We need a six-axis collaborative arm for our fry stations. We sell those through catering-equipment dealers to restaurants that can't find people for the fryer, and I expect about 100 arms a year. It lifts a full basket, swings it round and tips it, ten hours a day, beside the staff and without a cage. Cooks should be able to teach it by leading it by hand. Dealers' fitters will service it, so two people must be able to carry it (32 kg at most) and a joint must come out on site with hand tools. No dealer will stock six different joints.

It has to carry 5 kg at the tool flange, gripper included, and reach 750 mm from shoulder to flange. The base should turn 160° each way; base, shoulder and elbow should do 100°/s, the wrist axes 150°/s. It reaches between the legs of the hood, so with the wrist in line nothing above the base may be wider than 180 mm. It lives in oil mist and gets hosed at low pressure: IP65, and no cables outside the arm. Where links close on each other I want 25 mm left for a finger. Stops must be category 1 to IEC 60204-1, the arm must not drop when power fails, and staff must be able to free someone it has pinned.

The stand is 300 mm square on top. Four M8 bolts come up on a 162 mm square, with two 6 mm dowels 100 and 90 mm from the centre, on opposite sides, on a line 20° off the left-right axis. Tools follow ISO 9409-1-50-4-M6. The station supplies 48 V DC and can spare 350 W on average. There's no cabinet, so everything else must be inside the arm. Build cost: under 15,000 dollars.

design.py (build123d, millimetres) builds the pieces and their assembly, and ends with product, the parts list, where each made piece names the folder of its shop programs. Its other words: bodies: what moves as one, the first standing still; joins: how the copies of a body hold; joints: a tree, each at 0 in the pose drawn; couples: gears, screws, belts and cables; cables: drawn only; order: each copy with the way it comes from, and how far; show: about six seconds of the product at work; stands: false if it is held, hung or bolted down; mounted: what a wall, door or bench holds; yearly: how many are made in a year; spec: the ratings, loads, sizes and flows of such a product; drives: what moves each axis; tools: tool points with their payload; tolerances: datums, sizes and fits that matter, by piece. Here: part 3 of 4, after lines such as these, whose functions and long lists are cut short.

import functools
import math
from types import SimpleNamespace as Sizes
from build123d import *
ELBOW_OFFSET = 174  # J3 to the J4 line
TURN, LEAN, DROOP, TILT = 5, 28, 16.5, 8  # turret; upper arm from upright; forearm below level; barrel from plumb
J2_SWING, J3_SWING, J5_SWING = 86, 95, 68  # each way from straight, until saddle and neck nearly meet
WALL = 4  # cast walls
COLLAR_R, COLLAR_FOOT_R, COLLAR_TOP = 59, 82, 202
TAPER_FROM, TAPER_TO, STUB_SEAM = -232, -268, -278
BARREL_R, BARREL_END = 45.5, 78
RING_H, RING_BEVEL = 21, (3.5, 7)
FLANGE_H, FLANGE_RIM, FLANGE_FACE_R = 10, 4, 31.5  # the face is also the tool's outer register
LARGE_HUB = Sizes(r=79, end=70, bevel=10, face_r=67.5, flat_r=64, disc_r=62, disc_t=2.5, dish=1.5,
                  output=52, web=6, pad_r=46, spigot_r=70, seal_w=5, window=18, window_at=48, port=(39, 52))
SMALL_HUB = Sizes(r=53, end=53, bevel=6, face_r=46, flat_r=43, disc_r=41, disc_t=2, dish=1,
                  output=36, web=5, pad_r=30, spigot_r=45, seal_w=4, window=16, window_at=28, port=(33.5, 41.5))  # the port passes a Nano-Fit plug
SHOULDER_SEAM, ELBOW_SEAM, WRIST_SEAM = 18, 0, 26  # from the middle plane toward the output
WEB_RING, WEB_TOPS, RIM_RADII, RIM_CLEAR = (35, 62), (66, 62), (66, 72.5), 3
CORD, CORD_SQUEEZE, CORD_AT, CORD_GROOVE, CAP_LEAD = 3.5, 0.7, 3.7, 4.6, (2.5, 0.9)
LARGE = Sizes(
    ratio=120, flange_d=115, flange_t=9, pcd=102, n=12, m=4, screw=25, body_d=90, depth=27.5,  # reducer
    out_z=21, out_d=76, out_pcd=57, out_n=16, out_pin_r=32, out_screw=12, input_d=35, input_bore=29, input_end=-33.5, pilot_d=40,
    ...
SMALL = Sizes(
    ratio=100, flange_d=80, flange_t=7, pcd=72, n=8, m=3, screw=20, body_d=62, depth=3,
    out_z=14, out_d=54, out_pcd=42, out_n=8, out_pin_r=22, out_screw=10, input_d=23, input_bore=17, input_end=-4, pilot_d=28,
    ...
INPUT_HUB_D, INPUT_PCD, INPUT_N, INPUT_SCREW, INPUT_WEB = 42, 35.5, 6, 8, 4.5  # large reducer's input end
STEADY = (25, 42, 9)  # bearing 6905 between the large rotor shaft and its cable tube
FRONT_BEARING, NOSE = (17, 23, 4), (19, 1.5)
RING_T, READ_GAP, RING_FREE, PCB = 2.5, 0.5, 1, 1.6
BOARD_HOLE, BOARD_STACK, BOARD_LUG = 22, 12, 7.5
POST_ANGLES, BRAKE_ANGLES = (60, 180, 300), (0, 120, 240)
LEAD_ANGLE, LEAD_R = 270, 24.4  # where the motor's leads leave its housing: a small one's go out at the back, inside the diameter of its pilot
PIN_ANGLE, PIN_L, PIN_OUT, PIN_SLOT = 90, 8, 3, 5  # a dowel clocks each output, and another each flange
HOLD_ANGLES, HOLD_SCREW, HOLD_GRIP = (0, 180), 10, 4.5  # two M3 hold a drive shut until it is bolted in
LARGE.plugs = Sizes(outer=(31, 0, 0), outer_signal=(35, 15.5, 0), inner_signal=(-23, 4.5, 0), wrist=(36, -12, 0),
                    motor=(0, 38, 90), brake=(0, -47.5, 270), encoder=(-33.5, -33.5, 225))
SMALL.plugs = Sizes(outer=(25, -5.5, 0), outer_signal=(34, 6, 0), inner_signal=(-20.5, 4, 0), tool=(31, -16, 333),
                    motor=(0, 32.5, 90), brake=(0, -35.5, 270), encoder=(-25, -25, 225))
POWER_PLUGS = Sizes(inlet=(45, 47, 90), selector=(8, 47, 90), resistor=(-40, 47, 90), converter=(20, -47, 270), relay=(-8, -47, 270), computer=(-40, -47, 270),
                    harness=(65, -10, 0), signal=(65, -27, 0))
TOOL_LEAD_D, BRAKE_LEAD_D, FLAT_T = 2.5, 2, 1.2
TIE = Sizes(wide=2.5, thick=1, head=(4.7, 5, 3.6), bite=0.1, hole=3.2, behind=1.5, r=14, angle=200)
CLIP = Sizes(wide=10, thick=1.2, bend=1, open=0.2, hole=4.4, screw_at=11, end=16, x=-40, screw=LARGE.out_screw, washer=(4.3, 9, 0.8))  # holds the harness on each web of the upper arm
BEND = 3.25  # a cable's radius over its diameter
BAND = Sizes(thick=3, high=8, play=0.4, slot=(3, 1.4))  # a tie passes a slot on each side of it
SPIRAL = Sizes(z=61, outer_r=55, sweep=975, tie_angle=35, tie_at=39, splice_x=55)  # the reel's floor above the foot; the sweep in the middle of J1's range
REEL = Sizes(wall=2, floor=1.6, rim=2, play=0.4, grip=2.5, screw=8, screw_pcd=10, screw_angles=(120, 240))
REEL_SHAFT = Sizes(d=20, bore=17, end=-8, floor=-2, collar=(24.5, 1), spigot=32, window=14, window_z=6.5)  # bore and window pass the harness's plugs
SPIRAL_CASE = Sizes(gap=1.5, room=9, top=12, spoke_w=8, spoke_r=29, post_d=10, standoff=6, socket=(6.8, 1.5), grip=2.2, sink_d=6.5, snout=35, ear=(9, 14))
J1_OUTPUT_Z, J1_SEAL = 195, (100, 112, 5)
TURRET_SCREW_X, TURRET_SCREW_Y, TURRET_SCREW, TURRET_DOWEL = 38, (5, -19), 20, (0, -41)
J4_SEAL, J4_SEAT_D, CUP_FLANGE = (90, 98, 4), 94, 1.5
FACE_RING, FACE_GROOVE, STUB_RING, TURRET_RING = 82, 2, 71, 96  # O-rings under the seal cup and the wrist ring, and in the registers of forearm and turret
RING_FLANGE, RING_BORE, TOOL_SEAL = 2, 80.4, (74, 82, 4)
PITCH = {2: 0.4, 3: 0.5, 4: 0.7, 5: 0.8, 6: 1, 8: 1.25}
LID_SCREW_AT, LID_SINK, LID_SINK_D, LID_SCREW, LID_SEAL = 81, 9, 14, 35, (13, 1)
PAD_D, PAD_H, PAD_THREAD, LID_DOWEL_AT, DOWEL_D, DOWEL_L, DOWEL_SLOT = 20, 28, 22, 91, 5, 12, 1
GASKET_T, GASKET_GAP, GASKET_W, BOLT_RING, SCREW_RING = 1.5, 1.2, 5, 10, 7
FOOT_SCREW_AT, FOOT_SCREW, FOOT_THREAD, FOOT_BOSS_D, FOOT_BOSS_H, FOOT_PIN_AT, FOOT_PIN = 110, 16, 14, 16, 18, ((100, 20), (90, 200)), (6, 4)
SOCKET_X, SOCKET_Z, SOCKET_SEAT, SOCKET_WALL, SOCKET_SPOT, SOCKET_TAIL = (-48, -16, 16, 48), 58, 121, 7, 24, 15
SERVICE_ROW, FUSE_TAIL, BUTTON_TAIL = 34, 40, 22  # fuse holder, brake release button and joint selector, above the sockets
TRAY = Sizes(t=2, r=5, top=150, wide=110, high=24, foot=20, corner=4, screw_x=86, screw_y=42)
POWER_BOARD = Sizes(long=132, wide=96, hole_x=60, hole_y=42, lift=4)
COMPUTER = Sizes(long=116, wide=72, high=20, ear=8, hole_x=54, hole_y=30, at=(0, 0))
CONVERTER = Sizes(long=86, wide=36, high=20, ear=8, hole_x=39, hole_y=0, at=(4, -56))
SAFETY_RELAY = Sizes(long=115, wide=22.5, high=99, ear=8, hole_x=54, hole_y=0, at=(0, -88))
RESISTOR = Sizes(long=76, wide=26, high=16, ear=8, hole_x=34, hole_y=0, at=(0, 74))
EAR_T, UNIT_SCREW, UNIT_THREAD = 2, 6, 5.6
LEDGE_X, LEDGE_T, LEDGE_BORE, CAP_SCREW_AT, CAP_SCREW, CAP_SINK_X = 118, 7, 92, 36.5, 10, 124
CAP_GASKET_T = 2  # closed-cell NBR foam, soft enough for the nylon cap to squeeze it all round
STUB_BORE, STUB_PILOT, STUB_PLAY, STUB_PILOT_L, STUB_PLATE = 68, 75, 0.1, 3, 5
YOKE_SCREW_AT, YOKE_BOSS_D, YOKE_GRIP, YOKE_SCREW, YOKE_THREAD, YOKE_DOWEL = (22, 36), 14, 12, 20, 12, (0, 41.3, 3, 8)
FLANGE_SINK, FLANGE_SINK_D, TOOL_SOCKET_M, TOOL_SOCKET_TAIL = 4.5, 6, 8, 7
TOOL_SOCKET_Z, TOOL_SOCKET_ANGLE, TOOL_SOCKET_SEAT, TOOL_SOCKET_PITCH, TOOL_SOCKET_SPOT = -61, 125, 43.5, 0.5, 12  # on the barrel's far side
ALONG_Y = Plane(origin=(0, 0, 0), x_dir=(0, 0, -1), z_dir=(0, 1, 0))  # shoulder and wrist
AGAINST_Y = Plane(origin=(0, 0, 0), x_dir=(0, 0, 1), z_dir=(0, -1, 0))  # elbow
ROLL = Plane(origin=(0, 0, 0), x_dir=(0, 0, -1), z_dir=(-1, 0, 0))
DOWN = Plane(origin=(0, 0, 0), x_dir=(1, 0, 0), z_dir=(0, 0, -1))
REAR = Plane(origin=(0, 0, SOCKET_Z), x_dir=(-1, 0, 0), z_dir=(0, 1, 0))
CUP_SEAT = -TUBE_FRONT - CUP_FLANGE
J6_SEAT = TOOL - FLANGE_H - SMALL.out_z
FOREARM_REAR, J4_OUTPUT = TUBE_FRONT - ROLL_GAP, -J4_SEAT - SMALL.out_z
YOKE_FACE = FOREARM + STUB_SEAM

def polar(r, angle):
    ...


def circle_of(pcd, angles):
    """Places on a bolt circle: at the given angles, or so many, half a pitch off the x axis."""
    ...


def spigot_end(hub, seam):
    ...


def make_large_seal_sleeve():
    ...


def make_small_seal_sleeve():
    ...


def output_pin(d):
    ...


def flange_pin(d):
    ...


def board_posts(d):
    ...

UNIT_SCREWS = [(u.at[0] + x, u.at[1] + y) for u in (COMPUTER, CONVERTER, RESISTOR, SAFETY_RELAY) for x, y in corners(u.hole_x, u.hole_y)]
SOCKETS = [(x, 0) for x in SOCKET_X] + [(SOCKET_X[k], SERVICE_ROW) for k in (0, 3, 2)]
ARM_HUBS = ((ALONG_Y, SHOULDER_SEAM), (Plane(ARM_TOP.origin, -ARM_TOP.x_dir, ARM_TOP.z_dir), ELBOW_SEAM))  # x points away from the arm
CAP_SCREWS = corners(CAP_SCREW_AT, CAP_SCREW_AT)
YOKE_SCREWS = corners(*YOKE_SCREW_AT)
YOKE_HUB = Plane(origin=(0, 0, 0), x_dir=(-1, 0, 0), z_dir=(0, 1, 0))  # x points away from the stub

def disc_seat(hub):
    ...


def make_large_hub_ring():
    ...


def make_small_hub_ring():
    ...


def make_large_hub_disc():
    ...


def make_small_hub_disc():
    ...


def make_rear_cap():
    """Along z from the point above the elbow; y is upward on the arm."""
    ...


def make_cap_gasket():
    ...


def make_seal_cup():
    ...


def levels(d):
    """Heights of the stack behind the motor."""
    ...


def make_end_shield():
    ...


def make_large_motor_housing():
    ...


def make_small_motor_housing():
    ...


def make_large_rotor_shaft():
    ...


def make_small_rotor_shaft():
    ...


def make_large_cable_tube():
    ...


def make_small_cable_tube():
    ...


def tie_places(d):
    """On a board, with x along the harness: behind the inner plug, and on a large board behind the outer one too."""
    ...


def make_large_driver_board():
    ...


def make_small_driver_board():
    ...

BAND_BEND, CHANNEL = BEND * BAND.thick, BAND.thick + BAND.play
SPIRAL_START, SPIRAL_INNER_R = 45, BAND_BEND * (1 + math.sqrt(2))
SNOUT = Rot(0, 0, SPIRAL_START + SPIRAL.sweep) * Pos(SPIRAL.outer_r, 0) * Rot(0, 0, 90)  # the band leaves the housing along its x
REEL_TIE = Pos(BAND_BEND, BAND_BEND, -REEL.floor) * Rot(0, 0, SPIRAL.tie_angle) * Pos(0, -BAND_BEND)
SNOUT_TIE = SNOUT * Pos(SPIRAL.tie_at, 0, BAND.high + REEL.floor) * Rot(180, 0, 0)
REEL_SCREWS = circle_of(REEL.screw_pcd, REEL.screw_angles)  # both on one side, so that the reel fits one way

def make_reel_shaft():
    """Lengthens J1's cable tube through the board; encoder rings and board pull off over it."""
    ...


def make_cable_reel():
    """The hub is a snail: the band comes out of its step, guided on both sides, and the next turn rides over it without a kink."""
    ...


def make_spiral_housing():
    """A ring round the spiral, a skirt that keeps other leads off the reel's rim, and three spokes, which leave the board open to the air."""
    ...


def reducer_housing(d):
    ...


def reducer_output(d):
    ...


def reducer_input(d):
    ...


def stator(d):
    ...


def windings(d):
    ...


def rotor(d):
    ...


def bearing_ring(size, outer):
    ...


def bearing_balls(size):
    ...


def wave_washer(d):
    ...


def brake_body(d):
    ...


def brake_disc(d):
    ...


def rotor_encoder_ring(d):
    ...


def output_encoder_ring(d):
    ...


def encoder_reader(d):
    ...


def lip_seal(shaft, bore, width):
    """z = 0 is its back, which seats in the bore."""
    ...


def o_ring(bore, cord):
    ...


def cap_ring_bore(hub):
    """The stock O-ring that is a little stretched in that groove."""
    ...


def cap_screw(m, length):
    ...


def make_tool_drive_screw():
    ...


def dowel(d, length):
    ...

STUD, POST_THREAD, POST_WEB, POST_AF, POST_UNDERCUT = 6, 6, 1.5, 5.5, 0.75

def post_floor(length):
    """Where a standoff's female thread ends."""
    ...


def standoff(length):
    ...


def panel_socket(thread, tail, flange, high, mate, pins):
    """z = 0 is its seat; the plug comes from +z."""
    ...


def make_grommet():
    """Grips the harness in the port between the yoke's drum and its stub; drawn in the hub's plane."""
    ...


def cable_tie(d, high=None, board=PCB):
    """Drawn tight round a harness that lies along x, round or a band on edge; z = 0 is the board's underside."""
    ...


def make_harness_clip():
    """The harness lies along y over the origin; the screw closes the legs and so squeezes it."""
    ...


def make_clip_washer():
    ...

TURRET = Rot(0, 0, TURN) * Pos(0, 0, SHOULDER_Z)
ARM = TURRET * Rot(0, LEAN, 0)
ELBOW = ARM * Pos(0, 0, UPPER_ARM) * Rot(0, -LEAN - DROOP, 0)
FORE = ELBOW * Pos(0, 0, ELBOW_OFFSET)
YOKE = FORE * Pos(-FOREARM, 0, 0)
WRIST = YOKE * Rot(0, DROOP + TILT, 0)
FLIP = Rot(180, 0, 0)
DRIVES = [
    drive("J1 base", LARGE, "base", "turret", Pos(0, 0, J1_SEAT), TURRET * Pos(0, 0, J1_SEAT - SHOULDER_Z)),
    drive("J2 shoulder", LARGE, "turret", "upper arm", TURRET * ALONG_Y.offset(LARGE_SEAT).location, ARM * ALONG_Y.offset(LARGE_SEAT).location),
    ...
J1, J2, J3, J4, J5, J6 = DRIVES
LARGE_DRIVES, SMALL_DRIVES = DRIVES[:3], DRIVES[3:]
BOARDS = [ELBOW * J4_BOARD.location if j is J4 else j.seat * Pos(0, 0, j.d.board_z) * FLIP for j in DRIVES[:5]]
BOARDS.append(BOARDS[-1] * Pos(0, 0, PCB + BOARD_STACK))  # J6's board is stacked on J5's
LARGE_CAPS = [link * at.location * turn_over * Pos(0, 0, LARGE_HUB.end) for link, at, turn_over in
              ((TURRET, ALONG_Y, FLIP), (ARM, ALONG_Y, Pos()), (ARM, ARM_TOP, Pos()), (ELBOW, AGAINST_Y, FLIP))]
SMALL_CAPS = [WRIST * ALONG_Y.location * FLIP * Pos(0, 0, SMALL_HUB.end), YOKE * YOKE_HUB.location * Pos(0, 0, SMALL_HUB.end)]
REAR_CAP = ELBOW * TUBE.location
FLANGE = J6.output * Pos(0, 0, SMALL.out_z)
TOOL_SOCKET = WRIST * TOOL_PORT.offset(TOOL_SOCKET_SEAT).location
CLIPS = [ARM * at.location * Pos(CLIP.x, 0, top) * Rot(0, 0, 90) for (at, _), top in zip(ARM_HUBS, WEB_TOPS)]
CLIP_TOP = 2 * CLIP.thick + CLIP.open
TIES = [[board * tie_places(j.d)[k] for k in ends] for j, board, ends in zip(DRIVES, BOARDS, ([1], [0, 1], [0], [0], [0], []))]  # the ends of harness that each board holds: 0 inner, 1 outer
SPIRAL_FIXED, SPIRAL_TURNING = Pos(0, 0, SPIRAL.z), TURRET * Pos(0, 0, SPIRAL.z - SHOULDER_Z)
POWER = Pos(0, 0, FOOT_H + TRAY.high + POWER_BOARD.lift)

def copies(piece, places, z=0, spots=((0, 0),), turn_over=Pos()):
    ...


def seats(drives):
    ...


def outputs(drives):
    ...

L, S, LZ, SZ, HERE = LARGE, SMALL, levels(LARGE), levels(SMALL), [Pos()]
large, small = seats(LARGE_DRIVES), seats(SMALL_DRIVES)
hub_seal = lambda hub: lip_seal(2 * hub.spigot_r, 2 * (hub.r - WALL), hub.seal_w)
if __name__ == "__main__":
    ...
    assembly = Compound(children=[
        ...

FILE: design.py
        TOOL_SOCKET * panel_socket(TOOL_SOCKET_M, TOOL_SOCKET_TAIL, 11, 4, 7, 4),  # Tool socket-1
        *copies(cap_screw(4, YOKE_SCREW), [YOKE * Plane.YZ.location], YOKE_FACE - YOKE_GRIP, YOKE_SCREWS, FLIP),  # Yoke screw
        YOKE * Plane.YZ.location * Pos(*YOKE_DOWEL[:2], YOKE_FACE - YOKE_DOWEL[3] / 2 - 0.5) * dowel(*YOKE_DOWEL[2:]),  # Yoke dowel-1

        *copies(make_large_hub_ring(), LARGE_CAPS),  # Large hub ring
        *copies(make_large_hub_disc(), LARGE_CAPS, disc_seat(LARGE_HUB)),  # Large hub disc
        *copies(o_ring(cap_ring_bore(LARGE_HUB), CORD), LARGE_CAPS, -CORD_AT),  # Large O-ring
        *copies(make_small_hub_ring(), SMALL_CAPS),  # Small hub ring
        *copies(make_small_hub_disc(), SMALL_CAPS, disc_seat(SMALL_HUB)),  # Small hub disc
        *copies(o_ring(cap_ring_bore(SMALL_HUB), CORD), SMALL_CAPS, -CORD_AT),  # Small O-ring
        REAR_CAP * make_rear_cap(),  # Rear cap-1
        REAR_CAP * Pos(0, 0, LEDGE_X - (CAP_GASKET_T - GASKET_GAP) / 2) * make_cap_gasket(),  # Cap gasket-1
        *copies(cap_screw(3, CAP_SCREW), [REAR_CAP], CAP_SINK_X, CAP_SCREWS),  # Cap screw

        Pos(0, 0, COLLAR_TOP - J1_SEAL[2]) * lip_seal(*J1_SEAL),  # Base seal-1
        *[ARM * at.location * Pos(0, 0, spigot_end(LARGE_HUB, seam)) * FLIP * hub_seal(LARGE_HUB) for at, seam in ARM_HUBS],  # Hub seal
        FORE * ROLL.offset(J4_SEAL[2] + 4 - FOREARM_REAR).location * FLIP * lip_seal(*J4_SEAL),  # Forearm seal-1
        YOKE * YOKE_HUB.offset(spigot_end(SMALL_HUB, WRIST_SEAM)).location * FLIP * hub_seal(SMALL_HUB),  # Wrist seal-1
        WRIST * DOWN.offset(BARREL_END + RING_H - TOOL_SEAL[2]).location * lip_seal(*TOOL_SEAL),  # Tool seal-1
        *copies(make_large_seal_sleeve(), [TURRET * ALONG_Y.offset(SHOULDER_SEAM).location, ELBOW * AGAINST_Y.offset(ELBOW_SEAM).location]),  # Large seal sleeve
        WRIST * ALONG_Y.offset(WRIST_SEAM).location * make_small_seal_sleeve(),  # Small seal sleeve-1
        FORE * ROLL.offset(CUP_SEAT).location * make_seal_cup(),  # Seal cup-1
        *copies(o_ring(FACE_RING, GASKET_T), [FORE * ROLL.offset(CUP_SEAT).location, WRIST * DOWN.offset(BARREL_END).location], -GASKET_GAP / 2),  # Face O-ring
        FORE * Plane.YZ.offset(STUB_SEAM + STUB_PILOT_L + GASKET_GAP / 2).location * o_ring(STUB_RING, GASKET_T),  # Stub O-ring-1
        *copies(cable_tie(L.harness), sum(TIES[:3], [])),  # Large harness tie
        *copies(cable_tie(S.harness), sum(TIES[3:], [])),  # Small harness tie
        *copies(make_harness_clip(), CLIPS),  # Harness clip
        *copies(make_clip_washer(), CLIPS, CLIP_TOP, [(CLIP.screw_at, 0)]),  # Clip washer
        *copies(cap_screw(4, CLIP.screw), CLIPS, CLIP_TOP + CLIP.washer[2], [(CLIP.screw_at, 0)]),  # Clip screw
        YOKE * YOKE_HUB.location * make_grommet(),  # Grommet-1
        SPIRAL_TURNING * make_reel_shaft(),  # Reel shaft-1
        SPIRAL_TURNING * make_cable_reel(),  # Cable reel-1
        *copies(cap_screw(3, REEL.screw), [SPIRAL_TURNING], REEL_SHAFT.end - REEL.grip, REEL_SCREWS, FLIP),  # Reel screw
        *copies(standoff(SPIRAL_CASE.standoff), BOARDS[:1], PCB, board_posts(L)),  # Spiral standoff
        SPIRAL_FIXED * make_spiral_housing(),  # Spiral housing-1
        *copies(cable_tie(BAND.thick, BAND.high, REEL.floor), [SPIRAL_TURNING * REEL_TIE, SPIRAL_FIXED * SNOUT_TIE]),  # Spiral tie

        *copies(make_large_motor_housing(), large),  # Large motor housing
        *copies(reducer_housing(L), large),  # Large reducer housing
        *copies(reducer_output(L), outputs(LARGE_DRIVES)),  # Large reducer output
        *copies(reducer_input(L), large),  # Large reducer input
        *copies(dowel(L.m, PIN_L), outputs(LARGE_DRIVES), L.out_z + PIN_OUT - PIN_L, [output_pin(L)]),  # Large output dowel
        *copies(dowel(L.m, L.flange_pin[1]), large, L.flange_pin[0], [flange_pin(L)]),  # Large flange dowel
        *copies(cap_screw(3, HOLD_SCREW), large, HOLD_GRIP, circle_of(L.pcd, HOLD_ANGLES)),  # Large holding screw
        *copies(stator(L), large),  # Large motor stator
        *copies(windings(L), large),  # Large motor windings
        *copies(rotor(L), large),  # Large motor rotor
        *copies(make_large_rotor_shaft(), large),  # Large rotor shaft
        *copies(cap_screw(3, INPUT_SCREW), large, L.input_end - INPUT_WEB, circle_of(INPUT_PCD, INPUT_N), FLIP),  # Rotor screw
        *copies(bearing_ring(L.bearing, True), large, LZ.bearing_back),  # Large bearing outer ring
        *copies(bearing_ring(L.bearing, False), large, LZ.bearing_back),  # Large bearing inner ring
        *copies(bearing_balls(L.bearing), large, LZ.bearing_back),  # Large bearing balls
        *copies(wave_washer(L), large, LZ.washer_seat),  # Large wave washer
        *copies(brake_body(L), large),  # Large brake body
        *copies(brake_disc(L), large),  # Large brake disc
        *copies(make_large_cable_tube(), outputs(LARGE_DRIVES)),  # Large cable tube
        *copies(bearing_ring(STEADY, True), large, LZ.shaft_end),  # Tube bearing outer ring
        *copies(bearing_ring(STEADY, False), large, LZ.shaft_end),  # Tube bearing inner ring
        *copies(bearing_balls(STEADY), large, LZ.shaft_end),  # Tube bearing balls
        *copies(rotor_encoder_ring(L), large),  # Large encoder rotor ring
        *copies(encoder_reader(L), large),  # Large encoder reader
        *copies(output_encoder_ring(L), large),  # Large encoder output ring
        *copies(cap_screw(L.brake_m, L.brake_screw), large, LZ.reader_back, circle_of(L.brake_pcd, BRAKE_ANGLES), FLIP),  # Large brake screw
        *copies(cap_screw(L.m, L.screw), large, L.flange_t + L.bulkhead, circle_of(L.pcd, L.n)),  # Large flange screw
        *copies(cap_screw(L.m, L.out_screw), outputs(LARGE_DRIVES), L.out_z + LARGE_HUB.web, circle_of(L.out_pcd, L.out_n)),  # Large output screw

        *copies(make_small_motor_housing(), small),  # Small motor housing
        *copies(reducer_housing(S), small),  # Small reducer housing
        *copies(reducer_output(S), outputs(SMALL_DRIVES)),  # Small reducer output
        *copies(reducer_input(S), small),  # Small reducer input
        *copies(dowel(S.m, PIN_L), outputs(SMALL_DRIVES), S.out_z + PIN_OUT - PIN_L, [output_pin(S)]),  # Small output dowel
        *copies(dowel(S.m, S.flange_pin[1]), small, S.flange_pin[0], [flange_pin(S)]),  # Small flange dowel
        *copies(cap_screw(3, HOLD_SCREW), small, HOLD_GRIP, circle_of(S.pcd, HOLD_ANGLES)),  # Small holding screw
        *copies(stator(S), small),  # Small motor stator
        *copies(windings(S), small),  # Small motor windings
        *copies(rotor(S), small),  # Small motor rotor
        *copies(make_small_rotor_shaft(), small),  # Small rotor shaft
        *copies(bearing_ring(S.bearing, True), small, SZ.bearing_back),  # Small bearing outer ring
        *copies(bearing_ring(S.bearing, False), small, SZ.bearing_back),  # Small bearing inner ring
        *copies(bearing_balls(S.bearing), small, SZ.bearing_back),  # Small bearing balls
        *copies(wave_washer(S), small, SZ.washer_seat),  # Small wave washer
        *copies(make_end_shield(), small),  # End shield
        *copies(bearing_ring(FRONT_BEARING, True), small, S.input_end - FRONT_BEARING[2]),  # Front bearing outer ring
        *copies(bearing_ring(FRONT_BEARING, False), small, S.input_end - FRONT_BEARING[2]),  # Front bearing inner ring
        *copies(bearing_balls(FRONT_BEARING), small, S.input_end - FRONT_BEARING[2]),  # Front bearing balls
        *copies(brake_body(S), small),  # Small brake body
        *copies(brake_disc(S), small),  # Small brake disc
        *copies(make_small_cable_tube(), outputs(SMALL_DRIVES)),  # Small cable tube
        *copies(rotor_encoder_ring(S), small),  # Small encoder rotor ring
        *copies(encoder_reader(S), small),  # Small encoder reader
        *copies(output_encoder_ring(S), small),  # Small encoder output ring
        *copies(cap_screw(S.brake_m, S.brake_screw), small, SZ.reader_back, circle_of(S.brake_pcd, BRAKE_ANGLES), FLIP),  # Small brake screw
        *copies(cap_screw(S.m, S.screw), seats([J4, J5]), S.flange_t, circle_of(S.pcd, S.n)),  # Small flange screw
        *copies(make_tool_drive_screw(), seats([J6]), S.flange_t, circle_of(S.pcd, S.n)),  # Tool drive screw
        *copies(cap_screw(S.m, S.out_screw), outputs([J4, J5]), S.out_z + SMALL_HUB.web, circle_of(S.out_pcd, S.out_n)),  # Small output screw
        *copies(cap_screw(S.m, S.out_screw), [FLANGE], FLANGE_H - FLANGE_SINK, circle_of(S.out_pcd, S.out_n)),  # Small output screw

        *copies(standoff(L.standoff), BOARDS[:3], -L.standoff, board_posts(L)),  # Short standoff
        *copies(standoff(S.standoff), BOARDS[4:5], -S.standoff, board_posts(S)),  # Long standoff
        *copies(standoff(BOARD_STACK), BOARDS[5:], -BOARD_STACK, board_posts(S)),  # Stacking standoff
        *copies(make_large_driver_board(), BOARDS[:3]),  # Large driver board
        *copies(make_small_driver_board(), BOARDS[3:]),  # Small driver board
        *copies(cap_screw(3, 6), BOARDS[:1], PCB + SPIRAL_CASE.standoff + SPIRAL_CASE.grip, board_posts(L)),  # Board screw
        *copies(cap_screw(3, 6), BOARDS[1:3], PCB, board_posts(L)),  # Board screw
        *copies(cap_screw(3, 6), [BOARDS[3], BOARDS[5]], PCB, board_posts(S)),  # Board screw
    ])


# ================================================================ the product
GREY, TRIM, STEEL = "#c4c6cf paint", "#14253c paint", "bright steel"
BUTTON = "panel push button 16 mm, momentary, flush, 2 NO, 3 A, 48 V, IP67"
SELECTOR = "panel rotary switch 16 mm, 1 pole, 6 positions, 0.2 A, 30 V, IP67, with knob"


def made(name, material, finish):
    return {name: {"folder": name.lower().replace(" ", "_"), "material": material, "finish": finish}}


def bought(name, what, material, finish, grams, **more):
    return {name: {"bought": what, "material": material, "finish": finish, "grams": grams, **more}}


def tapped(m, spots, z0, z1, male=False, pitch=None):
    return [{"male": male, "d": m, "pitch": pitch or PITCH[m], "from": [x, y, z0], "to": [x, y, z1]} for x, y in spots]


def post(name, length, grams):
    return bought(name, f"male-female hexagon standoff M3 x {length} + {STUD}, 5.5 across flats, brass", "brass", "brass", grams,
                  threads=tapped(3, [(0, 0)], -POST_UNDERCUT, -STUD, True) + tapped(3, [(0, 0)], length, post_floor(length)))


def socket(name, what, thread, pitch, tail, grams):
    return bought(name, what, "brass, nickel plated", "nickel", grams, threads=tapped(thread, [(0, 0)], 0, -tail, True, pitch))


def seal(name, shaft, bore, width, grams):
    return bought(name, f"rotary lip seal {shaft} x {bore} x {width}, NBR", "rubber NBR", "black rubber", grams)


def bearing_pieces(name, what, outer, inner, balls):
    return {**bought(f"{name} bearing outer ring", what, "bearing steel", "ground steel", outer), **bought(f"{name} bearing inner ring", what, "bearing steel", "ground steel", inner),
            **bought(f"{name} bearing balls", what, "steel balls in a brass cage", "brass", balls)}


def drive_pieces(size, d, reducer, motor, bearing, washer, brake, grams):
    encoder = f"absolute magnetic dual encoder, rotor and output, bore {d.ring_bore} and {d.tube[1]}, 19 bit, SPI, 3.3 V"
    back, g = levels(d).brake_back, iter(grams)
    input_threads = tapped(3, circle_of(INPUT_PCD, INPUT_N), d.input_end, d.input_end + 4.5) if d is LARGE else []
    brake_threads = tapped(3, board_posts(d), back, back + 7) if d is LARGE else []
    return {
        **made(f"{size} motor housing", "aluminium 6061-T6", "aluminium"), **made(f"{size} rotor shaft", "aluminium 7075-T6", "aluminium"),
        **made(f"{size} cable tube", "aluminium 6061-T6", "aluminium"), **made(f"{size} driver board", "FR4", "green"),
        **made(f"{size} seal sleeve", "aluminium 6061-T6", "black anodised aluminium"),
        **bought(f"{size} reducer housing", reducer, "alloy steel", "grey steel", next(g)),
        **bought(f"{size} reducer output", reducer, "bearing steel", STEEL, next(g), threads=tapped(d.m, circle_of(d.out_pcd, d.out_n), d.out_z, d.out_z - 2 * d.m)),
        **bought(f"{size} reducer input", reducer, "alloy steel", STEEL, next(g), threads=input_threads),
        **bought(f"{size} motor stator", motor, "laminated silicon steel", "steel", next(g)),
        **bought(f"{size} motor windings", motor, "copper, potted", "copper", next(g)),
        **bought(f"{size} motor rotor", motor, "steel ring with neodymium magnets", "nickel", next(g)),
        **bearing_pieces(size, bearing, next(g), next(g), next(g)),
        **bought(f"{size} wave washer", washer, "spring steel", STEEL, next(g), flexible=True),
        **bought(f"{size} brake body", brake, "mild steel S235", "zinc steel", next(g), threads=brake_threads),
        **bought(f"{size} brake disc", brake, "aluminium disc with linings", "black linings", next(g)),
        **bought(f"{size} encoder rotor ring", encoder, "steel with a magnetic track", "black steel", next(g)),
        **bought(f"{size} encoder reader", encoder, "glass-epoxy board", "green", next(g)),
        **bought(f"{size} encoder output ring", encoder, "steel with a magnetic track", "black steel", next(g)),
        f"{size} brake screw": {"bought": f"ISO4762 M{d.brake_m}x{d.brake_screw}"},
        f"{size} holding screw": {"bought": f"ISO4762 M3x{HOLD_SCREW}"},
        f"{size} output dowel": {"bought": f"ISO2338 {d.m}x{PIN_L}"}, f"{size} flange dowel": {"bought": f"ISO2338 {d.m}x{d.flange_pin[1]}"},
        f"{size} flange screw": {"bought": f"ISO4762 M{d.m}x{d.screw}"}, f"{size} output screw": {"bought": f"ISO4762 M{d.m}x{d.out_screw}"}}


pieces = {
    # The castings are A356 in temper T6, heat treated by the foundry before they are machined
    **{k: v for name in ("Pedestal", "Lid", "Turret", "Upper arm", "Elbow housing", "Forearm", "Wrist yoke", "Wrist housing")
       for k, v in made(name, "aluminium A356", GREY).items()},
    **made("Foot plate", "aluminium 6061-T6", "#14253c anodised aluminium"), **made("Wrist ring", "aluminium 6061-T6", "#14253c anodised aluminium"),
    **made("Seal cup", "aluminium 6061-T6", "black anodised aluminium"), **made("Turret plate", "aluminium 6061-T6", "black anodised aluminium"),
    **made("Tool flange", "stainless steel 304", "polished stainless steel"), **made("Tray", "aluminium 5052-H32", "aluminium"),
    **made("Large hub ring", "PA12", "#b4bac8 paint"), **made("Small hub ring", "PA12", "#b4bac8 paint"),
    **made("Large hub disc", "PA12", GREY), **made("Small hub disc", "PA12", GREY), **made("Rear cap", "PA12", TRIM),
    # Every gasket, seal and O-ring is NBR, which stands frying oil.
    **made("Foot gasket", "rubber NBR", "black rubber"), **made("Lid gasket", "rubber NBR", "black rubber"), **made("Cap gasket", "foam", "black rubber"),
    **made("Turret plug", "PA12", GREY), **made("Core cover", "PA12", GREY), **made("End shield", "aluminium 6061-T6", "aluminium"), **made("Power board", "FR4", "green"),
    **made("Reel shaft", "aluminium 6061-T6", "aluminium"), **made("Cable reel", "PA12", "white plastic"), **made("Spiral housing", "PA12", "white plastic"),
    **drive_pieces("Large", LARGE, "strain wave reducer, hollow unit 25, high-torque series, 120 to 1, 87 N m at 2000 rpm, 140 N m average, 217 N m peak, bore 29",
                   "frameless torque motor 85 x 13, bore 51, 1.4 N m at 9.2 A, 3.9 N m peak, 48 V, with thermistor",
                   "thin section bearing 50 x 65 x 7, radial, 6.1 kN, 2RZ, greased for life", "wave spring washer 64.6 x 56.4 x 0.7, free 3.8, 120 N at 2",
                   "slim spring-applied brake 2 N m, 48 V 8 W, bore 50, 86 x 12", (1428, 420, 200, 164, 168, 120, 23.6, 20.7, 6.9, 4.6, 260, 14, 9, 14, 14)),
    **drive_pieces("Small", SMALL, "strain wave reducer, flat unit 17, 100 to 1, 16 N m at 2000 rpm, 37 N m peak, bore 17", "frameless torque motor 50 x 8, bore 26, 0.25 N m at 3.4 A, 0.7 N m peak, 48 V",
                   "ball bearing 6803-2RZ, 17 x 26 x 5, greased for life", "wave spring washer 25.6 x 21.4 x 0.3, free 2.6, 40 N at 1.4",
                   "slim spring-applied brake 0.25 N m, 48 V 4 W, bore 17, 42 x 10", (270, 130, 20, 40, 43, 33, 4, 3, 1, 0.4, 60, 4, 8, 4, 5)),
    **bearing_pieces("Tube", "ball bearing 6905-2RZ, 25 x 42 x 9, greased for life", 22, 15, 5),
    **bearing_pieces("Front", "ball bearing 6703-2RS, 17 x 23 x 4, greased for life", 1.9, 1.5, 0.5),  # its seals keep the reducer's grease from motor and brake
    **seal("Base seal", *J1_SEAL, 7), **seal("Forearm seal", *J4_SEAL, 6),
    **seal("Hub seal", 2 * LARGE_HUB.spigot_r, 2 * (LARGE_HUB.r - WALL), LARGE_HUB.seal_w, 8),
    **seal("Wrist seal", 2 * SMALL_HUB.spigot_r, 2 * (SMALL_HUB.r - WALL), SMALL_HUB.seal_w, 4),
    **seal("Tool seal", *TOOL_SEAL, 4),
    **bought("Lid screw seal", "bonded seal washer for M8, 8.7 x 13 x 1, self-centring NBR lip", "stainless steel with rubber NBR", "bright steel", 0.5),
    **bought("Grommet", "slit cable grommet 14 x 8 x 6 for a 4.5 cable, NBR", "rubber NBR", "black rubber", 0.7),
    **{f"{size} O-ring": {"bought": f"ORING {cap_ring_bore(hub)}x{CORD}", "material": "rubber NBR, 50 Shore A"} for size, hub in (("Large", LARGE_HUB), ("Small", SMALL_HUB))},
    **{f"{name} O-ring": {"bought": f"ORING {bore}x{GASKET_T}", "material": "rubber NBR"}
       for name, bore in (("Stand bolt", BOLT_RING), ("Foot screw", SCREW_RING), ("Face", FACE_RING), ("Stub", STUB_RING), ("Turret", TURRET_RING))},
    **{k: v for name in ("Large harness", "Small harness", "Spiral") for k, v in bought(f"{name} tie", "cable tie 2.5 x 100, nylon, 80 N", "PA66", "black plastic", 0.3, flexible=True).items()},
    **bought("Harness clip", "nylon P-clip 6 mm, 10 wide, M4, black", "PA6", "black plastic", 0.65, flexible=True),
    **socket("Power socket", "M12 L-coded power inlet, 4 contacts, 63 V 16 A, screw-in M16 x 1.5, with leads", 16, 1.5, SOCKET_TAIL, 22),
    **socket("Stop button socket", "M12 A-coded socket, 8 contacts, 30 V 2 A, screw-in M16 x 1.5, with leads", 16, 1.5, SOCKET_TAIL, 21),
    **socket("Network socket", "M12 D-coded Ethernet socket, 4 contacts, screw-in M16 x 1.5, with lead", 16, 1.5, SOCKET_TAIL, 21),
    **socket("Tool socket", "M8 A-coded socket, 4 contacts, 30 V 3 A, screw-in M8 x 0.5, with leads", TOOL_SOCKET_M, TOOL_SOCKET_PITCH, TOOL_SOCKET_TAIL, 4),
    **socket("Vent", "membrane vent plug M16 x 1.5, IP67", 16, 1.5, 9, 14),
    **bought("Fuse holder", "panel fuse holder 6.3 x 32, 30 A, IP67, screw-in M16 x 1.5, with a slow fuse 15 A 125 V DC", "PA66", "black plastic", 16,
             threads=tapped(16, [(0, 0)], 0, -SOCKET_TAIL, True, 1.5)),
    **bought("Brake release button body", BUTTON, "stainless steel", STEEL, 11, threads=tapped(16, [(0, 0)], 0, -SOCKET_TAIL, True, 1)),
    **bought("Brake release button plunger", BUTTON, "stainless steel", STEEL, 3),
    **bought("Joint selector body", SELECTOR, "stainless steel", STEEL, 14, threads=tapped(16, [(0, 0)], 0, -SOCKET_TAIL, True, 1)),
    **bought("Joint selector knob", SELECTOR, "PA66", "black plastic", 1.2),
    **bought("Safety relay", "configurable safety relay, category 4, 24 V 3 W, 8 inputs with cross-short watch, monitored reset, 2 signal outputs, "
             "2 x 2 force-guided NO contacts with off-delay, 2 A at 48 V DC", "PA66", "yellow plastic", 180),
    **bought("Computer", "fanless embedded computer with CAN, Ethernet, three inputs and a watchdog contact, 24 V 15 W", "aluminium", "black anodised aluminium", 190),
    **bought("Converter", "DC-DC converter 48 V to 24 V, 75 W", "aluminium", "aluminium", 110),
    **bought("Braking resistor", "aluminium-housed braking resistor 1.8 ohm, 50 W, 500 J a pulse, with thermal cut-out", "aluminium", "gold anodised aluminium", 55),
    **post("Short standoff", LARGE.standoff, 2.3), **post("Long standoff", SMALL.standoff, 7.8), **post("Stacking standoff", BOARD_STACK, 2.7),
    **post("Spiral standoff", SPIRAL_CASE.standoff, 1.4), "Reel screw": {"bought": f"ISO4762 M3x{REEL.screw}"},
    "Tray standoff": {"bought": f"STANDOFF M3x{TRAY.t + POWER_BOARD.lift}"},
    "Turret dowel": {"bought": f"ISO2338 {DOWEL_D}x{DOWEL_L}"}, "Turret screw": {"bought": f"ISO4762 M8x{TURRET_SCREW}"},
    "Tool drive screw": {"bought": f"ISO7380 M3x{SMALL.screw}"},
    "Lid dowel": {"bought": f"ISO2338 {DOWEL_D}x{DOWEL_L}"}, "Yoke dowel": {"bought": f"ISO2338 {YOKE_DOWEL[2]}x{YOKE_DOWEL[3]}"},
    "Foot screw": {"bought": f"ISO10642 M5x{FOOT_SCREW}"}, "Lid screw": {"bought": f"ISO4762 M8x{LID_SCREW}"}, "Yoke screw": {"bought": f"ISO4762 M4x{YOKE_SCREW}"},
    "Unit screw": {"bought": f"ISO4762 M3x{UNIT_SCREW}"}, "Tray screw": {"bought": f"ISO4762 M3x{UNIT_SCREW}"}, "Power board screw": {"bought": "ISO4762 M3x6"},
    "Cap screw": {"bought": f"ISO4762 M3x{CAP_SCREW}"}, "Rotor screw": {"bought": f"ISO4762 M3x{INPUT_SCREW}"}, "Board screw": {"bought": "ISO4762 M3x6"},
    "Clip screw": {"bought": f"ISO4762 M4x{CLIP.screw}"}, "Clip washer": {"bought": "ISO7089 M4"}}


def run(name, count, k=0):
    """The k-th set of count copies."""
    return [f"{name}-{k * count + i + 1}" for i in range(count)]


def of(j, *names, count=1):
    """Drive j's copies of these pieces."""
    size = "Large" if j.d is LARGE else "Small"
    return [copy for name in names for copy in run(name if name in pieces else f"{size} {name}", count, DRIVES.index(j) % 3)]


def output_screw_copies(j):
    return of(j, "output screw", count=j.d.out_n)


def flange_screw_copies(j):
    return run("Tool drive screw", j.d.n) if j is J6 else of(j, "flange screw", count=j.d.n)


def board_copies(j):
    """Standoffs, board and screws of drive j. J5's board is held by the standoffs of J6's."""
    k = DRIVES.index(j)
    standoffs = run("Short standoff", 3, k) if k < 3 else [] if j is J4 else run("Long standoff" if j is J5 else "Stacking standoff", 3)
    return standoffs, of(j, "driver board"), [] if j is J5 else run("Board screw", 3, min(k, 4))


def tie_copies(j):
    k = DRIVES.index(j)
    before = sum(map(len, TIES[k - k % 3:k]))
    return [f"{'Large' if j.d is LARGE else 'Small'} harness tie-{before + i + 1}" for i in range(len(TIES[k]))]


def cap_copies(size, k):
    return [f"{size} hub ring-{k}", f"{size} hub disc-{k}", f"{size} O-ring-{k}"]


def point(place, x=0, y=0, z=0):
    return [round(v, 4) for v in (place * Pos(x, y, z)).position]


def way(place, x=0, y=0, z=1):
    return [round(v, 6) for v in (place * Pos(x, y, z)).position - place.position]


bodies = {
    "base": ["Pedestal-1"],
    "turret": ["Turret-1", "Turret plate-1", "Turret O-ring-1", "Turret dowel-1", *run("Turret screw", 4), *run("Turret plug", 2), "Large seal sleeve-1", *cap_copies("Large", 1),
               "Reel shaft-1", "Cable reel-1", *run("Reel screw", 2), "Spiral tie-1"],
    "upper arm": ["Upper arm-1", "Hub seal-1", "Hub seal-2", *cap_copies("Large", 2), *cap_copies("Large", 3),
                  *run("Core cover", 2), *run("Harness clip", 2), *run("Clip washer", 2), *run("Clip screw", 2)],
    "elbow": ["Elbow housing-1", "Large seal sleeve-2", "Seal cup-1", "Face O-ring-1", "Rear cap-1", "Cap gasket-1", *run("Cap screw", 4), *cap_copies("Large", 4)],
    "forearm": ["Forearm-1", "Forearm seal-1", "Stub O-ring-1", "Wrist yoke-1", "Yoke dowel-1", *run("Yoke screw", 4), "Wrist seal-1", "Grommet-1", *cap_copies("Small", 2)],
    "wrist": ["Wrist housing-1", "Small seal sleeve-1", "Tool socket-1", "Face O-ring-2", "Wrist ring-1", "Tool seal-1", *cap_copies("Small", 1)],
    "flange": ["Tool flange-1"]}
# Every screw in a drive or on its output goes in with thread locker, and the tool flange with flange sealant on its back
joins = [["Base seal-1", "Lid-1", "press"], ["Hub seal-1", "Upper arm-1", "press"], ["Hub seal-2", "Upper arm-1", "press"], ["Forearm seal-1", "Forearm-1", "press"],
         ["Wrist seal-1", "Wrist yoke-1", "press"], ["Tool seal-1", "Wrist ring-1", "press"], ["Yoke dowel-1", "Forearm-1", "press"], ["Grommet-1", "Wrist yoke-1", "press"],
         ["Large seal sleeve-1", "Turret-1", "glue"], ["Large seal sleeve-2", "Elbow housing-1", "glue"], ["Small seal sleeve-1", "Wrist housing-1", "glue"],
         ["Turret dowel-1", "Turret plate-1", "press"], *[[plug, "Turret-1", "glue"] for plug in run("Turret plug", 2)], *[[cover, "Upper arm-1", "glue"] for cover in run("Core cover", 2)],
         *[[pin, "Pedestal-1", "press"] for pin in run("Lid dowel", 2)], *[[pillar, "Tray-1", "press"] for pillar in run("Tray standoff", 4)]]
# The reel's shaft is bonded with epoxy, its window a quarter turn clockwise of the output's dowel as seen from above.
joins += [["Reel shaft-1", *of(J1, "cable tube"), "glue"], ["Spiral tie-1", "Cable reel-1", "tie"], ["Spiral tie-2", "Spiral housing-1", "tie"]]
for size, links in (("Large", ("Turret", "Upper arm", "Upper arm", "Elbow housing")), ("Small", ("Wrist housing", "Wrist yoke"))):
    for k, link in enumerate(links, 1):
        ring, disc, _ = cap_copies(size, k)
        joins += [[ring, f"{link}-1", "snap"], [disc, ring, "glue"]]

RANGES = [(-180 - TURN, 180 - TURN), (-J2_SWING - LEAN, J2_SWING - LEAN), (LEAN + DROOP - J3_SWING, LEAN + DROOP + J3_SWING),
          (-90, 90), (90 - DROOP - TILT - J5_SWING, 90 - DROOP - TILT + J5_SWING), (-360, 360)]
# Rated and peak torques, with reducers that pass 70%.
#   Large: 108 N m takes 1.29 N m and 8.4 A at the motor, and the reducer bears it for 10,000 h at a cycle's mean of 1000 rpm; 167 N m takes 2 N m and 13.1 A.
#   Small: 16 N m takes 0.23 N m and 3.1 A; 37 N m takes 0.53 N m and 7.2 A.
joints, couples, drives = [], [], []

for j, travel in zip(DRIVES, RANGES):
    big, spinner = j.d is LARGE, f"{j.name} rotor"
    bodies[j.host] += of(j, "motor housing", "reducer housing", "motor stator", "motor windings", "bearing outer ring", "wave washer", "brake body", "encoder reader")
    bodies[j.host] += of(j, "brake screw", count=3) + of(j, "holding screw", count=2) + of(j, "flange dowel") + flange_screw_copies(j) + sum(board_copies(j), []) + tie_copies(j)
    bodies[j.host] += [] if big else of(j, "End shield", "Front bearing outer ring")
    bodies[j.driven] += of(j, "reducer output", "output dowel", "cable tube", "encoder output ring", *["Tube bearing inner ring"] * big) + output_screw_copies(j)
    # The brake disc floats on its flat, and the encoder rings pull off, so that brake and reader can be changed.
    bodies[spinner] = of(j, "rotor shaft", "reducer input", "motor rotor", "bearing inner ring", "bearing balls", "brake disc", "encoder rotor ring")
    bodies[spinner] += of(j, "Tube bearing outer ring", "Tube bearing balls") + of(j, "Rotor screw", count=INPUT_N) if big else of(j, "Front bearing inner ring", "Front bearing balls")
    joins += [of(j, a, b) + [how] for a, b, how in (
        ("motor stator", "motor housing", "glue"), ("motor rotor", "rotor shaft", "glue"), ("bearing inner ring", "rotor shaft", "press"),
        ("encoder rotor ring", "rotor shaft", "press"), ("cable tube", "reducer output", "glue"), ("encoder output ring", "cable tube", "press"),
        ("output dowel", "reducer output", "press"), ("flange dowel", "motor housing", "press"),
        *([("Tube bearing inner ring", "cable tube", "press"), ("Tube bearing outer ring", "rotor shaft", "glue")] if big else
          [("rotor shaft", "reducer input", "glue"), ("Front bearing inner ring", "rotor shaft", "press"), ("End shield", "motor housing", "press")]))]
    joins += [[tie, *of(j, "driver board"), "tie"] for tie in tie_copies(j)]
    inner, outer = (j.host, j.driven)[::j.way]
    sense = -1 if j is J3 else 1  # the three hinges count the same way round
    joints += [{"name": j.name, "type": "hinge", "on": inner, "moves": outer, "at": point(j.seat, z=j.d.out_z), "axis": way(j.seat, z=sense), "range": travel},
               {"name": spinner, "type": "hinge", "on": j.host, "moves": spinner, "at": point(j.seat, z=j.d.wall_z), "axis": way(j.seat)}]
    couples.append({"follows": spinner, "drive": j.name, "ratio": -j.d.ratio * j.way * sense, "between": of(j, "reducer input", "reducer output"), "unit": True})
    drives.append({"joint": j.name, "by": of(j, "motor stator", "motor rotor"), "rated": 108 if big else 16, "peak": 167 if big else 37, "speed": 120 if big else 180, "brake": True})


def put(names, place=Pos(), z=1, travel=40):
    """These copies come from the side z of a place."""
    return {"put": [names] if isinstance(names, str) else names, "from": way(place, z=z), "travel": travel}


def group(name, *steps):
    return {"group": name, "steps": [step for step in steps if step.get("put", True)]}


def bearing_copies(j, name="bearing"):
    return of(j, f"{name} outer ring", f"{name} inner ring", f"{name} balls")


def cartridge(j):
    """A drive, built on the bench. A large rotor goes in on its reducer; a small one runs in its own two bearings before the reducer comes."""
    at, big = j.seat, j.d is LARGE
    reducer = [put(of(j, "reducer housing", "reducer output", "reducer input"), at), put(of(j, "output dowel"), at)]
    on_shaft = [*reducer, put(of(j, "Rotor screw", count=INPUT_N), at, -1, 60)] if big else [put(bearing_copies(j, "Front bearing"), at)]
    # Each encoder ring is pressed on, down to its gauge, which is then drawn out sideways: the gaps hold to 0.1.
    # No press force passes a bearing: the rotor's ring comes while the anvil can still reach the bare front end of the small shaft, or of the large
    # one's wave generator through the empty output; for the tube's bearing and ring the anvil stands on the tube's head.
    brake = [put(of(j, "brake body", "brake disc"), at, -1), put(of(j, "encoder rotor ring"), at, -1)]
    reader = [put(of(j, "encoder reader"), at, -1), put(of(j, "brake screw", count=3), at, -1)]
    shut, tube = put(of(j, "holding screw", count=2), at), put(of(j, "cable tube"), at, 1, 120)
    closing = [shut, *brake, tube, put(bearing_copies(j, "Tube bearing"), at, -1), *reader] if big else [put(of(j, "End shield"), at), *brake, *reader, *reducer, shut, tube]
    return [group(f"{j.name} shaft", {"put": of(j, "rotor shaft")}, put(of(j, "motor rotor"), at), *on_shaft),
            group(j.name, {"put": of(j, "motor housing")}, put(of(j, "flange dowel"), at), put(of(j, "wave washer"), at, 1, 70), put(bearing_copies(j), at, 1, 70),
                  put(of(j, "motor stator", "motor windings"), at, 1, 70), put(f"@{j.name} shaft", at, 1, 90),
                  *closing, put(of(j, "encoder output ring"), at, -1), *(spiral_steps() if j is J1 else board_steps(j) if big else []))]


def board_steps(j):
    at = BOARDS[DRIVES.index(j)]
    return [put(names, at, 1, 80) for names in board_copies(j) if names]


def spiral_steps():
    """J1's board is held by the standoffs of the spiral's housing."""
    standoffs, board, screws = board_steps(J1)
    return [put("Reel shaft-1", z=-1, travel=80), standoffs, board, put(run("Spiral standoff", 3), z=-1), put("Spiral housing-1", z=-1), screws]


def tie_step(j):
    return {"put": tie_copies(j), "in_place": "tied"}


def cap_steps(size, k):
    ring, disc, cord = cap_copies(size, k)
    at = (LARGE_CAPS if size == "Large" else SMALL_CAPS)[k - 1]
    return [group(f"{size} cap {k}", {"put": [ring]}, put(disc, at), put(cord, at, -1)), put(f"@{size} cap {k}", at)]


def flange_screws(j):
    return put(flange_screw_copies(j), j.seat, 1, 50)


def output_screws(j, travel=50):
    return put(output_screw_copies(j), j.seat, 1, travel)


order = [
    *[step for j in DRIVES for step in cartridge(j)],
    # base module
    group("tray", {"put": ["Tray-1"]}, put(run("Tray standoff", 4), z=-1), put("Power board-1"), put(run("Power board screw", 4))),
    group("pedestal", {"put": ["Foot plate-1"]}, put(["Computer-1", "Converter-1", "Braking resistor-1", "Safety relay-1"]), put(run("Unit screw", len(UNIT_SCREWS))),
          put("@tray"), put(run("Tray screw", 4)), put("Foot gasket-1"), put(run("Stand bolt O-ring", 4) + run("Foot screw O-ring", 4)),
          put("Pedestal-1", travel=80), put(run("Foot screw", 4), z=-1),
          put(["Power socket-1", "Stop button socket-1", "Network socket-1", "Vent-1", "Fuse holder-1"], REAR.location),
          put(["Brake release button body-1", "Brake release button plunger-1"], REAR.location), put(["Joint selector body-1", "Joint selector knob-1"], REAR.location),
          put(run("Lid dowel", 2)), put("Lid gasket-1")),
    # the harness is threaded up through the reel's shaft, coiled with J1 in the middle of its range, and tied at its two marks
    group("lid", {"put": ["Lid-1"]}, put(f"@{J1.name}", z=-1, travel=60), flange_screws(J1), tie_step(J1), put("Base seal-1"),
          put("Cable reel-1", z=-1), put(run("Reel screw", 2), z=-1), {"put": run("Spiral tie", 2), "in_place": "tied"}),
    {"put": ["@pedestal"]}, put("@lid", travel=100), put(run("Lid screw seal", 4)), put(run("Lid screw", 4), travel=50),
    put("Turret plate-1"), output_screws(J1), put("Turret dowel-1"),
    group("turret", {"put": ["Turret-1"]}, put("Large seal sleeve-1", J2.seat, 1, 50), put("Turret O-ring-1", z=-1)), put("@turret"), put(run("Turret screw", 4), travel=200),
    {"put": run("Turret plug", 2), "path": [[0, 0, -20], way(J2.seat, z=-110)]}, put(f"@{J2.name}", J2.seat, -1, 130), flange_screws(J2),
    # middle module
    group("upper arm", {"put": ["Upper arm-1"]}, put("Hub seal-1", J2.seat, -1, 110), put("Hub seal-2", J3.seat, -1, 80),
          *[{"put": [cover], "path": [way(j.output, 20, 0, 0), way(j.output, z=-80)]} for cover, j in zip(run("Core cover", 2), (J2, J3))]),
    put("@upper arm", J2.seat, 1, 130), output_screws(J2),
    group("elbow", {"put": ["Elbow housing-1"]}, put("Large seal sleeve-2", J3.seat, 1, 70), put(f"@{J3.name}", J3.seat, -1, 130), flange_screws(J3), put("Face O-ring-1", J4.seat), put("Seal cup-1", J4.seat),
          put(f"@{J4.name}", J4.seat, 1, 60), flange_screws(J4), *board_steps(J4)),
    put("@elbow", J3.seat, -1, 130), output_screws(J3),
    # distal module
    group("forearm", {"put": ["Forearm-1"]}, put("Forearm seal-1", J4.seat, -1), put("Yoke dowel-1", J4.seat), put("Stub O-ring-1", J4.seat)),
    put("@forearm", J4.seat), output_screws(J4, 200),
    group("yoke", {"put": ["Wrist yoke-1"]}, put("Wrist seal-1", J5.seat, -1, 90)), put("@yoke", J4.seat), put(run("Yoke screw", 4), J4.seat, 1, 60),
    group("wrist", {"put": ["Wrist housing-1"]}, put("Small seal sleeve-1", J5.seat), put(f"@{J5.name}", J5.seat, 1, 90), flange_screws(J5),
          put("Face O-ring-2", J6.seat), put("Wrist ring-1", J6.seat), put(f"@{J6.name}", J6.seat, 1, 80), flange_screws(J6), put("Tool seal-1", J6.seat), put("Tool flange-1", J6.seat),
          output_screws(J6), put("Tool socket-1", TOOL_SOCKET)),
    put("@wrist", J5.seat, -1, 100), output_screws(J5),
    # each wrist board is plugged while it lies open at the drum's end
    *board_steps(J5), tie_step(J5), *board_steps(J6),
    # the rest of the harness is plugged, and made fast with each joint in the middle of its range; then the covers
    {"put": ["Grommet-1"], "path": [way(J5.output, 12, 0, 0), way(J5.output, z=25)]},
    *[tie_step(j) for j in (J2, J3, J4)], *[put(f"{name}-{k}", at) for k, at in enumerate(CLIPS, 1) for name in ("Harness clip", "Clip washer", "Clip screw")],
    *[step for k in (1, 2, 3, 4) for step in cap_steps("Large", k)], *cap_steps("Small", 1), *cap_steps("Small", 2),
    put("Cap gasket-1", REAR_CAP), put("Rear cap-1", REAR_CAP), put(run("Cap screw", 4), REAR_CAP)]


# ================================================================ cables
# Each harness length is a finished, sleeved bundle of loose cores with a power plug and a signal plug at each end, which pass the cable tubes one behind the other.
TWO_ROW_Z, PLUG_Z, SMALL_PLUG_Z = PCB + 3.7, PCB + 3.1, PCB + 1.7  # middle of a plug above its board's underside
BAND_END = 20  # above the reel's floor: the band's cores run loose round the bend in the shaft, and from here in their round sleeve
# Over an output's web and through its window into the limb: x and z in the hub's plane.
LARGE_WAYS = [[(0, z), (-58, z), (-71, 44.5), (-100, 44.5)] for z in (top + CLIP.thick + LARGE.harness / 2 for top in WEB_TOPS)]
SMALL_WAY = [(0, 49), (-28, 49), (-38, 37), (-61.5, 37), (-74.5, 14.5)]


def on(body, place, *spots):
    return [(body, (place * Pos(*spot)).position) for spot in spots]


def cable(d, finish, stations):
    """Runs straight from station to station, and round each in an arc."""
    (body, first), (end_body, last) = stations[0], stations[-1]
    through = [(body, first, stations[1][1] - first)]
    for (_, before), (body, corner), (_, after) in zip(stations, stations[1:], stations[2:]):
        into, out = (corner - before).normalized(), (after - corner).normalized()
        reach = max(BEND * d * math.tan(math.radians(into.get_angle(out)) / 2), d)
        through += [(body, corner - into * reach, into), (body, corner + out * reach, out)]
    through.append((end_body, last, last - stations[-2][1]))
    through = [step for step, following in zip(through, through[1:]) if (following[1] - step[1]).length > 0.5] + through[-1:]
    return {"d": d, "finish": finish, "through": [[body, [round(v, 2) for v in at], [round(v, 4) for v in heading.normalized()]] for body, at, heading in through]}


def twin(d, finish, stations):
    """The leads out and back: they start side by side along x, and stay so round each corner."""
    ways = [(after - before).normalized() for (_, before), (_, after) in zip(stations, stations[1:])]
    across = Vector(0.55 * d, 0, 0)
    shifts = [across]
    for into, out in zip(ways, ways[1:]):
        mitre = (into + out).normalized()
        shifts.append(across - into * (across.dot(mitre) / into.dot(mitre)))
        across = across - mitre * (2 * across.dot(mitre))
    return [cable(d, finish, [(body, at + shift * side) for (body, at), shift in zip(stations, shifts + [across])]) for side in (1, -1)]


def from_plug(body, board, mouth, out, z=PLUG_Z):
    x, y, angle = mouth
    return on(body, board * Pos(x, y, z) * Rot(0, 0, angle), (0, 0, 0), (out, 0, 0))


def from_driver(j, plug, out, z=PLUG_Z):
    return from_plug(j.host, BOARDS[DRIVES.index(j)], getattr(j.d.plugs, plug), out, z)


def from_power_board(plug, out, z=TWO_ROW_Z):
    return from_plug("base", POWER, getattr(POWER_PLUGS, plug), out, z)


def down_the_tube(j):
    """From a board's inner plug under its tie to the axis. From there on the harness lies free in the tube and twists with the joint."""
    d, board = j.d.harness, BOARDS[DRIVES.index(j)]
    bend = BEND * d
    corner = TIE.wide / 2 + bend
    return on(j.host, board * tie_places(j.d)[0] * Pos(0, 0, PCB + d / 2 + 0.1), (-TIE.behind - j.d.plug_l, 0, 0), (corner, 0, 0), (corner, 0, -bend - d), (TIE.r, 0, -bend - 5 * d))


def spiral_band():
    """From the reel's shaft through its hub, round the spiral and out of the snout to the splice. It winds and unwinds with J1, and nothing twists."""
    z, inner = BAND.high / 2, SPIRAL_INNER_R
    corner = BAND_BEND * (1 + math.tan(math.radians(90 + SPIRAL_START) / 2))
    band = cable(BAND.thick, JACKET, on("turret", SPIRAL_TURNING, (0, 0, BAND_END), (0, 0, z), (corner, 0, z), (*polar(inner, SPIRAL_START), z)))
    sweep, count = SPIRAL.sweep - TURN, round(SPIRAL.sweep / 45)
    slope = math.degrees(math.atan(math.log(SPIRAL.outer_r / inner) / math.radians(sweep)))
    for k in range(1, count):
        r, angle = inner * (SPIRAL.outer_r / inner) ** (k / count), TURN + SPIRAL_START + sweep * k / count
        band["through"].append(["base", point(SPIRAL_FIXED, *polar(r, angle), z), way(SPIRAL_FIXED, *polar(1, angle + 90 - slope), 0)])
    splice = on("base", BOARDS[0], (SPIRAL.splice_x + 2 * BAND_BEND, 0, PLUG_Z), (SPIRAL.splice_x, 0, PLUG_Z))
    band["through"] += cable(BAND.thick, JACKET, on("base", SPIRAL_FIXED * SNOUT, (0, 0, z), (SPIRAL.tie_at + 1.5 * BAND_BEND, 0, z)) + splice)["through"]
    return band


def over_the_web(body, hub, spots):
    return on(body, hub, *[(x, 0, z) for x, z in spots])


def lead_starts(j):
    """Plug, diameter, finish, and the radius and height at which each lead leaves its unit."""
    d, z = j.d, levels(j.d)
    return [("motor", d.lead_d - 1.5, "orange plastic", d.motor_d / 2 - d.rim, z.lead), ("brake", BRAKE_LEAD_D, "red plastic", d.brake_d / 2, d.case_end - 8),
            ("encoder", FLAT_T, "grey plastic", d.reader_d / 2, z.reader_back + PCB / 2)]


# J6's leads climb from the barrel into the wrist's drum.
J6_WAYS = {"motor": [(0, -LEAD_R, -J6_SEAT - levels(SMALL).lead), (0, -LEAD_R, -52), (27, -20, -34), (45, -22, -10)],
           "brake": [(-21, 0, -49), (-31, 0, -49), (-31, -14, -32), (-43, -24, -9)],
           "encoder": [(-14.5, -14.5, -42.7), (-21, -21, -42.7), (-20, -22, -20), (-28, -22, 5), (-36, -22, 26)]}


def leads(j):
    for plug, d, finish, r, z in lead_starts(j):
        x, y, angle = getattr(j.d.plugs, plug)
        out = LEDGE_BORE / 2 - 3 if j is J4 else max(j.d.board_d / 2 - 1, j.d.case_d / 2 if plug == "motor" else r) + BEND * d + 0.5
        behind = j.d.case_end - 6
        spots = [(LEAD_R, 0, z), (LEAD_R, 0, behind), (out, 0, behind)] if plug == "motor" and j.d is SMALL else [(r, 0, z), (out, 0, z)]
        start = on(j.host, WRIST, *J6_WAYS[plug]) if j is J6 else on(j.host, j.seat * Rot(0, 0, -angle), *spots)
        yield cable(d, finish, start + from_driver(j, plug, out - math.hypot(x, y), PLUG_Z if plug == "motor" else SMALL_PLUG_Z)[::-1])


def from_socket(k, out, tail=SOCKET_TAIL):
    return on("base", REAR.location * Pos(*SOCKETS[k], SOCKET_SEAT - tail), (0, 0, 0), (0, 0, -out))


def to_unit(u, side, *spots):
    """Ends on a unit's end (side along x) or flank (along y)."""
    face = (u.at[0] + side[0] * (u.long / 2 - u.ear), spots[-1][1]) if side[0] else (spots[-1][0], u.at[1] + side[1] * u.wide / 2)
    return on("base", Pos(), *spots, (*face, spots[-1][2]))


JACKET, TURN_OUT = "black rubber", 35  # from a large board's outer plug to the corner beyond it
FUSE_SIDE = REAR.location * Pos(*SOCKETS[4], SOCKET_SEAT - SOCKET_TAIL - 12)  # the fuse holder's side terminal
cables = [  # the loops in the pedestal let the foot plate down by a hand's width, with the whole controller on it
    cable(3, "red plastic", from_socket(0, 12) + on("base", FUSE_SIDE, (0, -6, 0))),
    cable(3, "red plastic", from_socket(4, 11, FUSE_TAIL) + on("base", Pos(), (62, 58, 125), (74, 50, 100)) + from_power_board("inlet", 18)[::-1]),
    cable(3, JACKET, from_socket(0, 26) + on("base", Pos(), (28, 84, 80), (28, 84, 125), (30, 60, 125)) + from_power_board("inlet", 24)[::-1]),
    cable(4, "yellow plastic", from_socket(1, 14) + to_unit(SAFETY_RELAY, (-1, 0), (16, 100, 138), (-55, 92, 138), (-100, 30, 138), (-100, -45, 110), (-66, -88, 70))),
    *twin(2.2, "blue plastic", from_socket(5, 12, BUTTON_TAIL) + to_unit(SAFETY_RELAY, (-1, 0), (-108, 45, 118), (-108, -45, 85), (-68, -88, 50))),
    *twin(2.2, "violet plastic", from_power_board("selector", 22, SMALL_PLUG_Z) + on("base", Pos(), (8, 78, 128), (-14, 86, 128)) + from_socket(6, 11, BUTTON_TAIL)[::-1]),
    cable(5, "green plastic", from_socket(2, 18) + to_unit(COMPUTER, (0, 1), (-26, 80, 116), (-72, 62, 116), (-40, 61, 16))),
    cable(3.5, "white plastic", from_power_board("resistor", 19) + to_unit(RESISTOR, (-1, 0), (-52, 74, 15))),
    cable(4, JACKET, from_power_board("converter", 21) + to_unit(CONVERTER, (1, 0), (60, -68, 40), (60, -68, 13))),
    cable(4, JACKET, from_power_board("computer", 21) + to_unit(COMPUTER, (0, -1), (-44, -68, 13))),
    cable(4, JACKET, from_power_board("relay", 21) + to_unit(SAFETY_RELAY, (1, 0), (10, -68, 70), (68, -60, 70), (66, -88, 70))),
    cable(LARGE.harness, JACKET, from_power_board("harness", 30) + on("base", Pos(), (100, 55, 40), (100, 55, 130), (100, -50, 130), (100, -46, 81)) + from_driver(J1, "outer", 61)[::-1]),
    spiral_band(),
    cable(LARGE.harness, JACKET, on("turret", SPIRAL_TURNING, (0, 0, BAND_END)) + on("turret", TURRET, (0, 0, -LARGE.plugs.outer[0] - TURN_OUT)) + from_driver(J2, "outer", TURN_OUT)[::-1]),
    cable(LARGE.harness, JACKET, down_the_tube(J2) + over_the_web("upper arm", ARM * ARM_HUBS[0][0].location, LARGE_WAYS[0])
          + (down_the_tube(J3) + over_the_web("upper arm", ARM * ARM_HUBS[1][0].location, LARGE_WAYS[1]))[::-1]),
    cable(SMALL.harness, JACKET, from_driver(J3, "wrist", 22) + on("elbow", ELBOW, (12, 22, 58), (12, 22, ELBOW_OFFSET - 36))
          + on("elbow", BOARDS[3], (33, 28, PLUG_Z)) + from_driver(J4, "outer", 20.5)[::-1]),
    cable(SMALL.harness, JACKET, down_the_tube(J4) + on("forearm", FORE, (TAPER_FROM, 0, 0))
          + (down_the_tube(J5) + over_the_web("forearm", YOKE * YOKE_HUB.location, SMALL_WAY))[::-1]),
    cable(1.6, "grey plastic", from_driver(J5, "outer", 18) + from_driver(J6, "outer", 18)[::-1]),
    cable(TOOL_LEAD_D, JACKET, from_driver(J6, "tool", 9.5, -1.3) + on("wrist", WRIST, (-22, -20, -40), (-32, -6, -57), (-30, 14, -59)) + on("wrist", TOOL_SOCKET, (0, 0, -TOOL_SOCKET_TAIL - 8.5), (0, 0, -TOOL_SOCKET_TAIL))),
    *[lead for j in DRIVES for lead in leads(j)]]


# ================================================================ close fits, in each piece's coordinates
def fit(at, size, **more):
    return {"at": list(at), "size": size, **more}


def round_fit(at, d, z, size, angle=200, **more):
    """A bore or journal of diameter d about a plane's z axis, at the height z."""
    return fit([round(v, 3) for v in at.from_local_coords((*polar(d / 2, angle), z))], size, **more)


def level_fit(r, z, within=0.05):
    """A face square to the z axis, at the radius r."""
    return {"at": [round(v, 3) for v in (*polar(r, 200), z)], "place": within}


def drawing(at, r, z, *features):
    """The datum is the face that lies at the height z of that plane, at the radius r."""
    return {"general": "ISO 2768-mK", "datums": [[round(v, 3) for v in at.from_local_coords((*polar(r, 270), z))]], "features": list(features)}
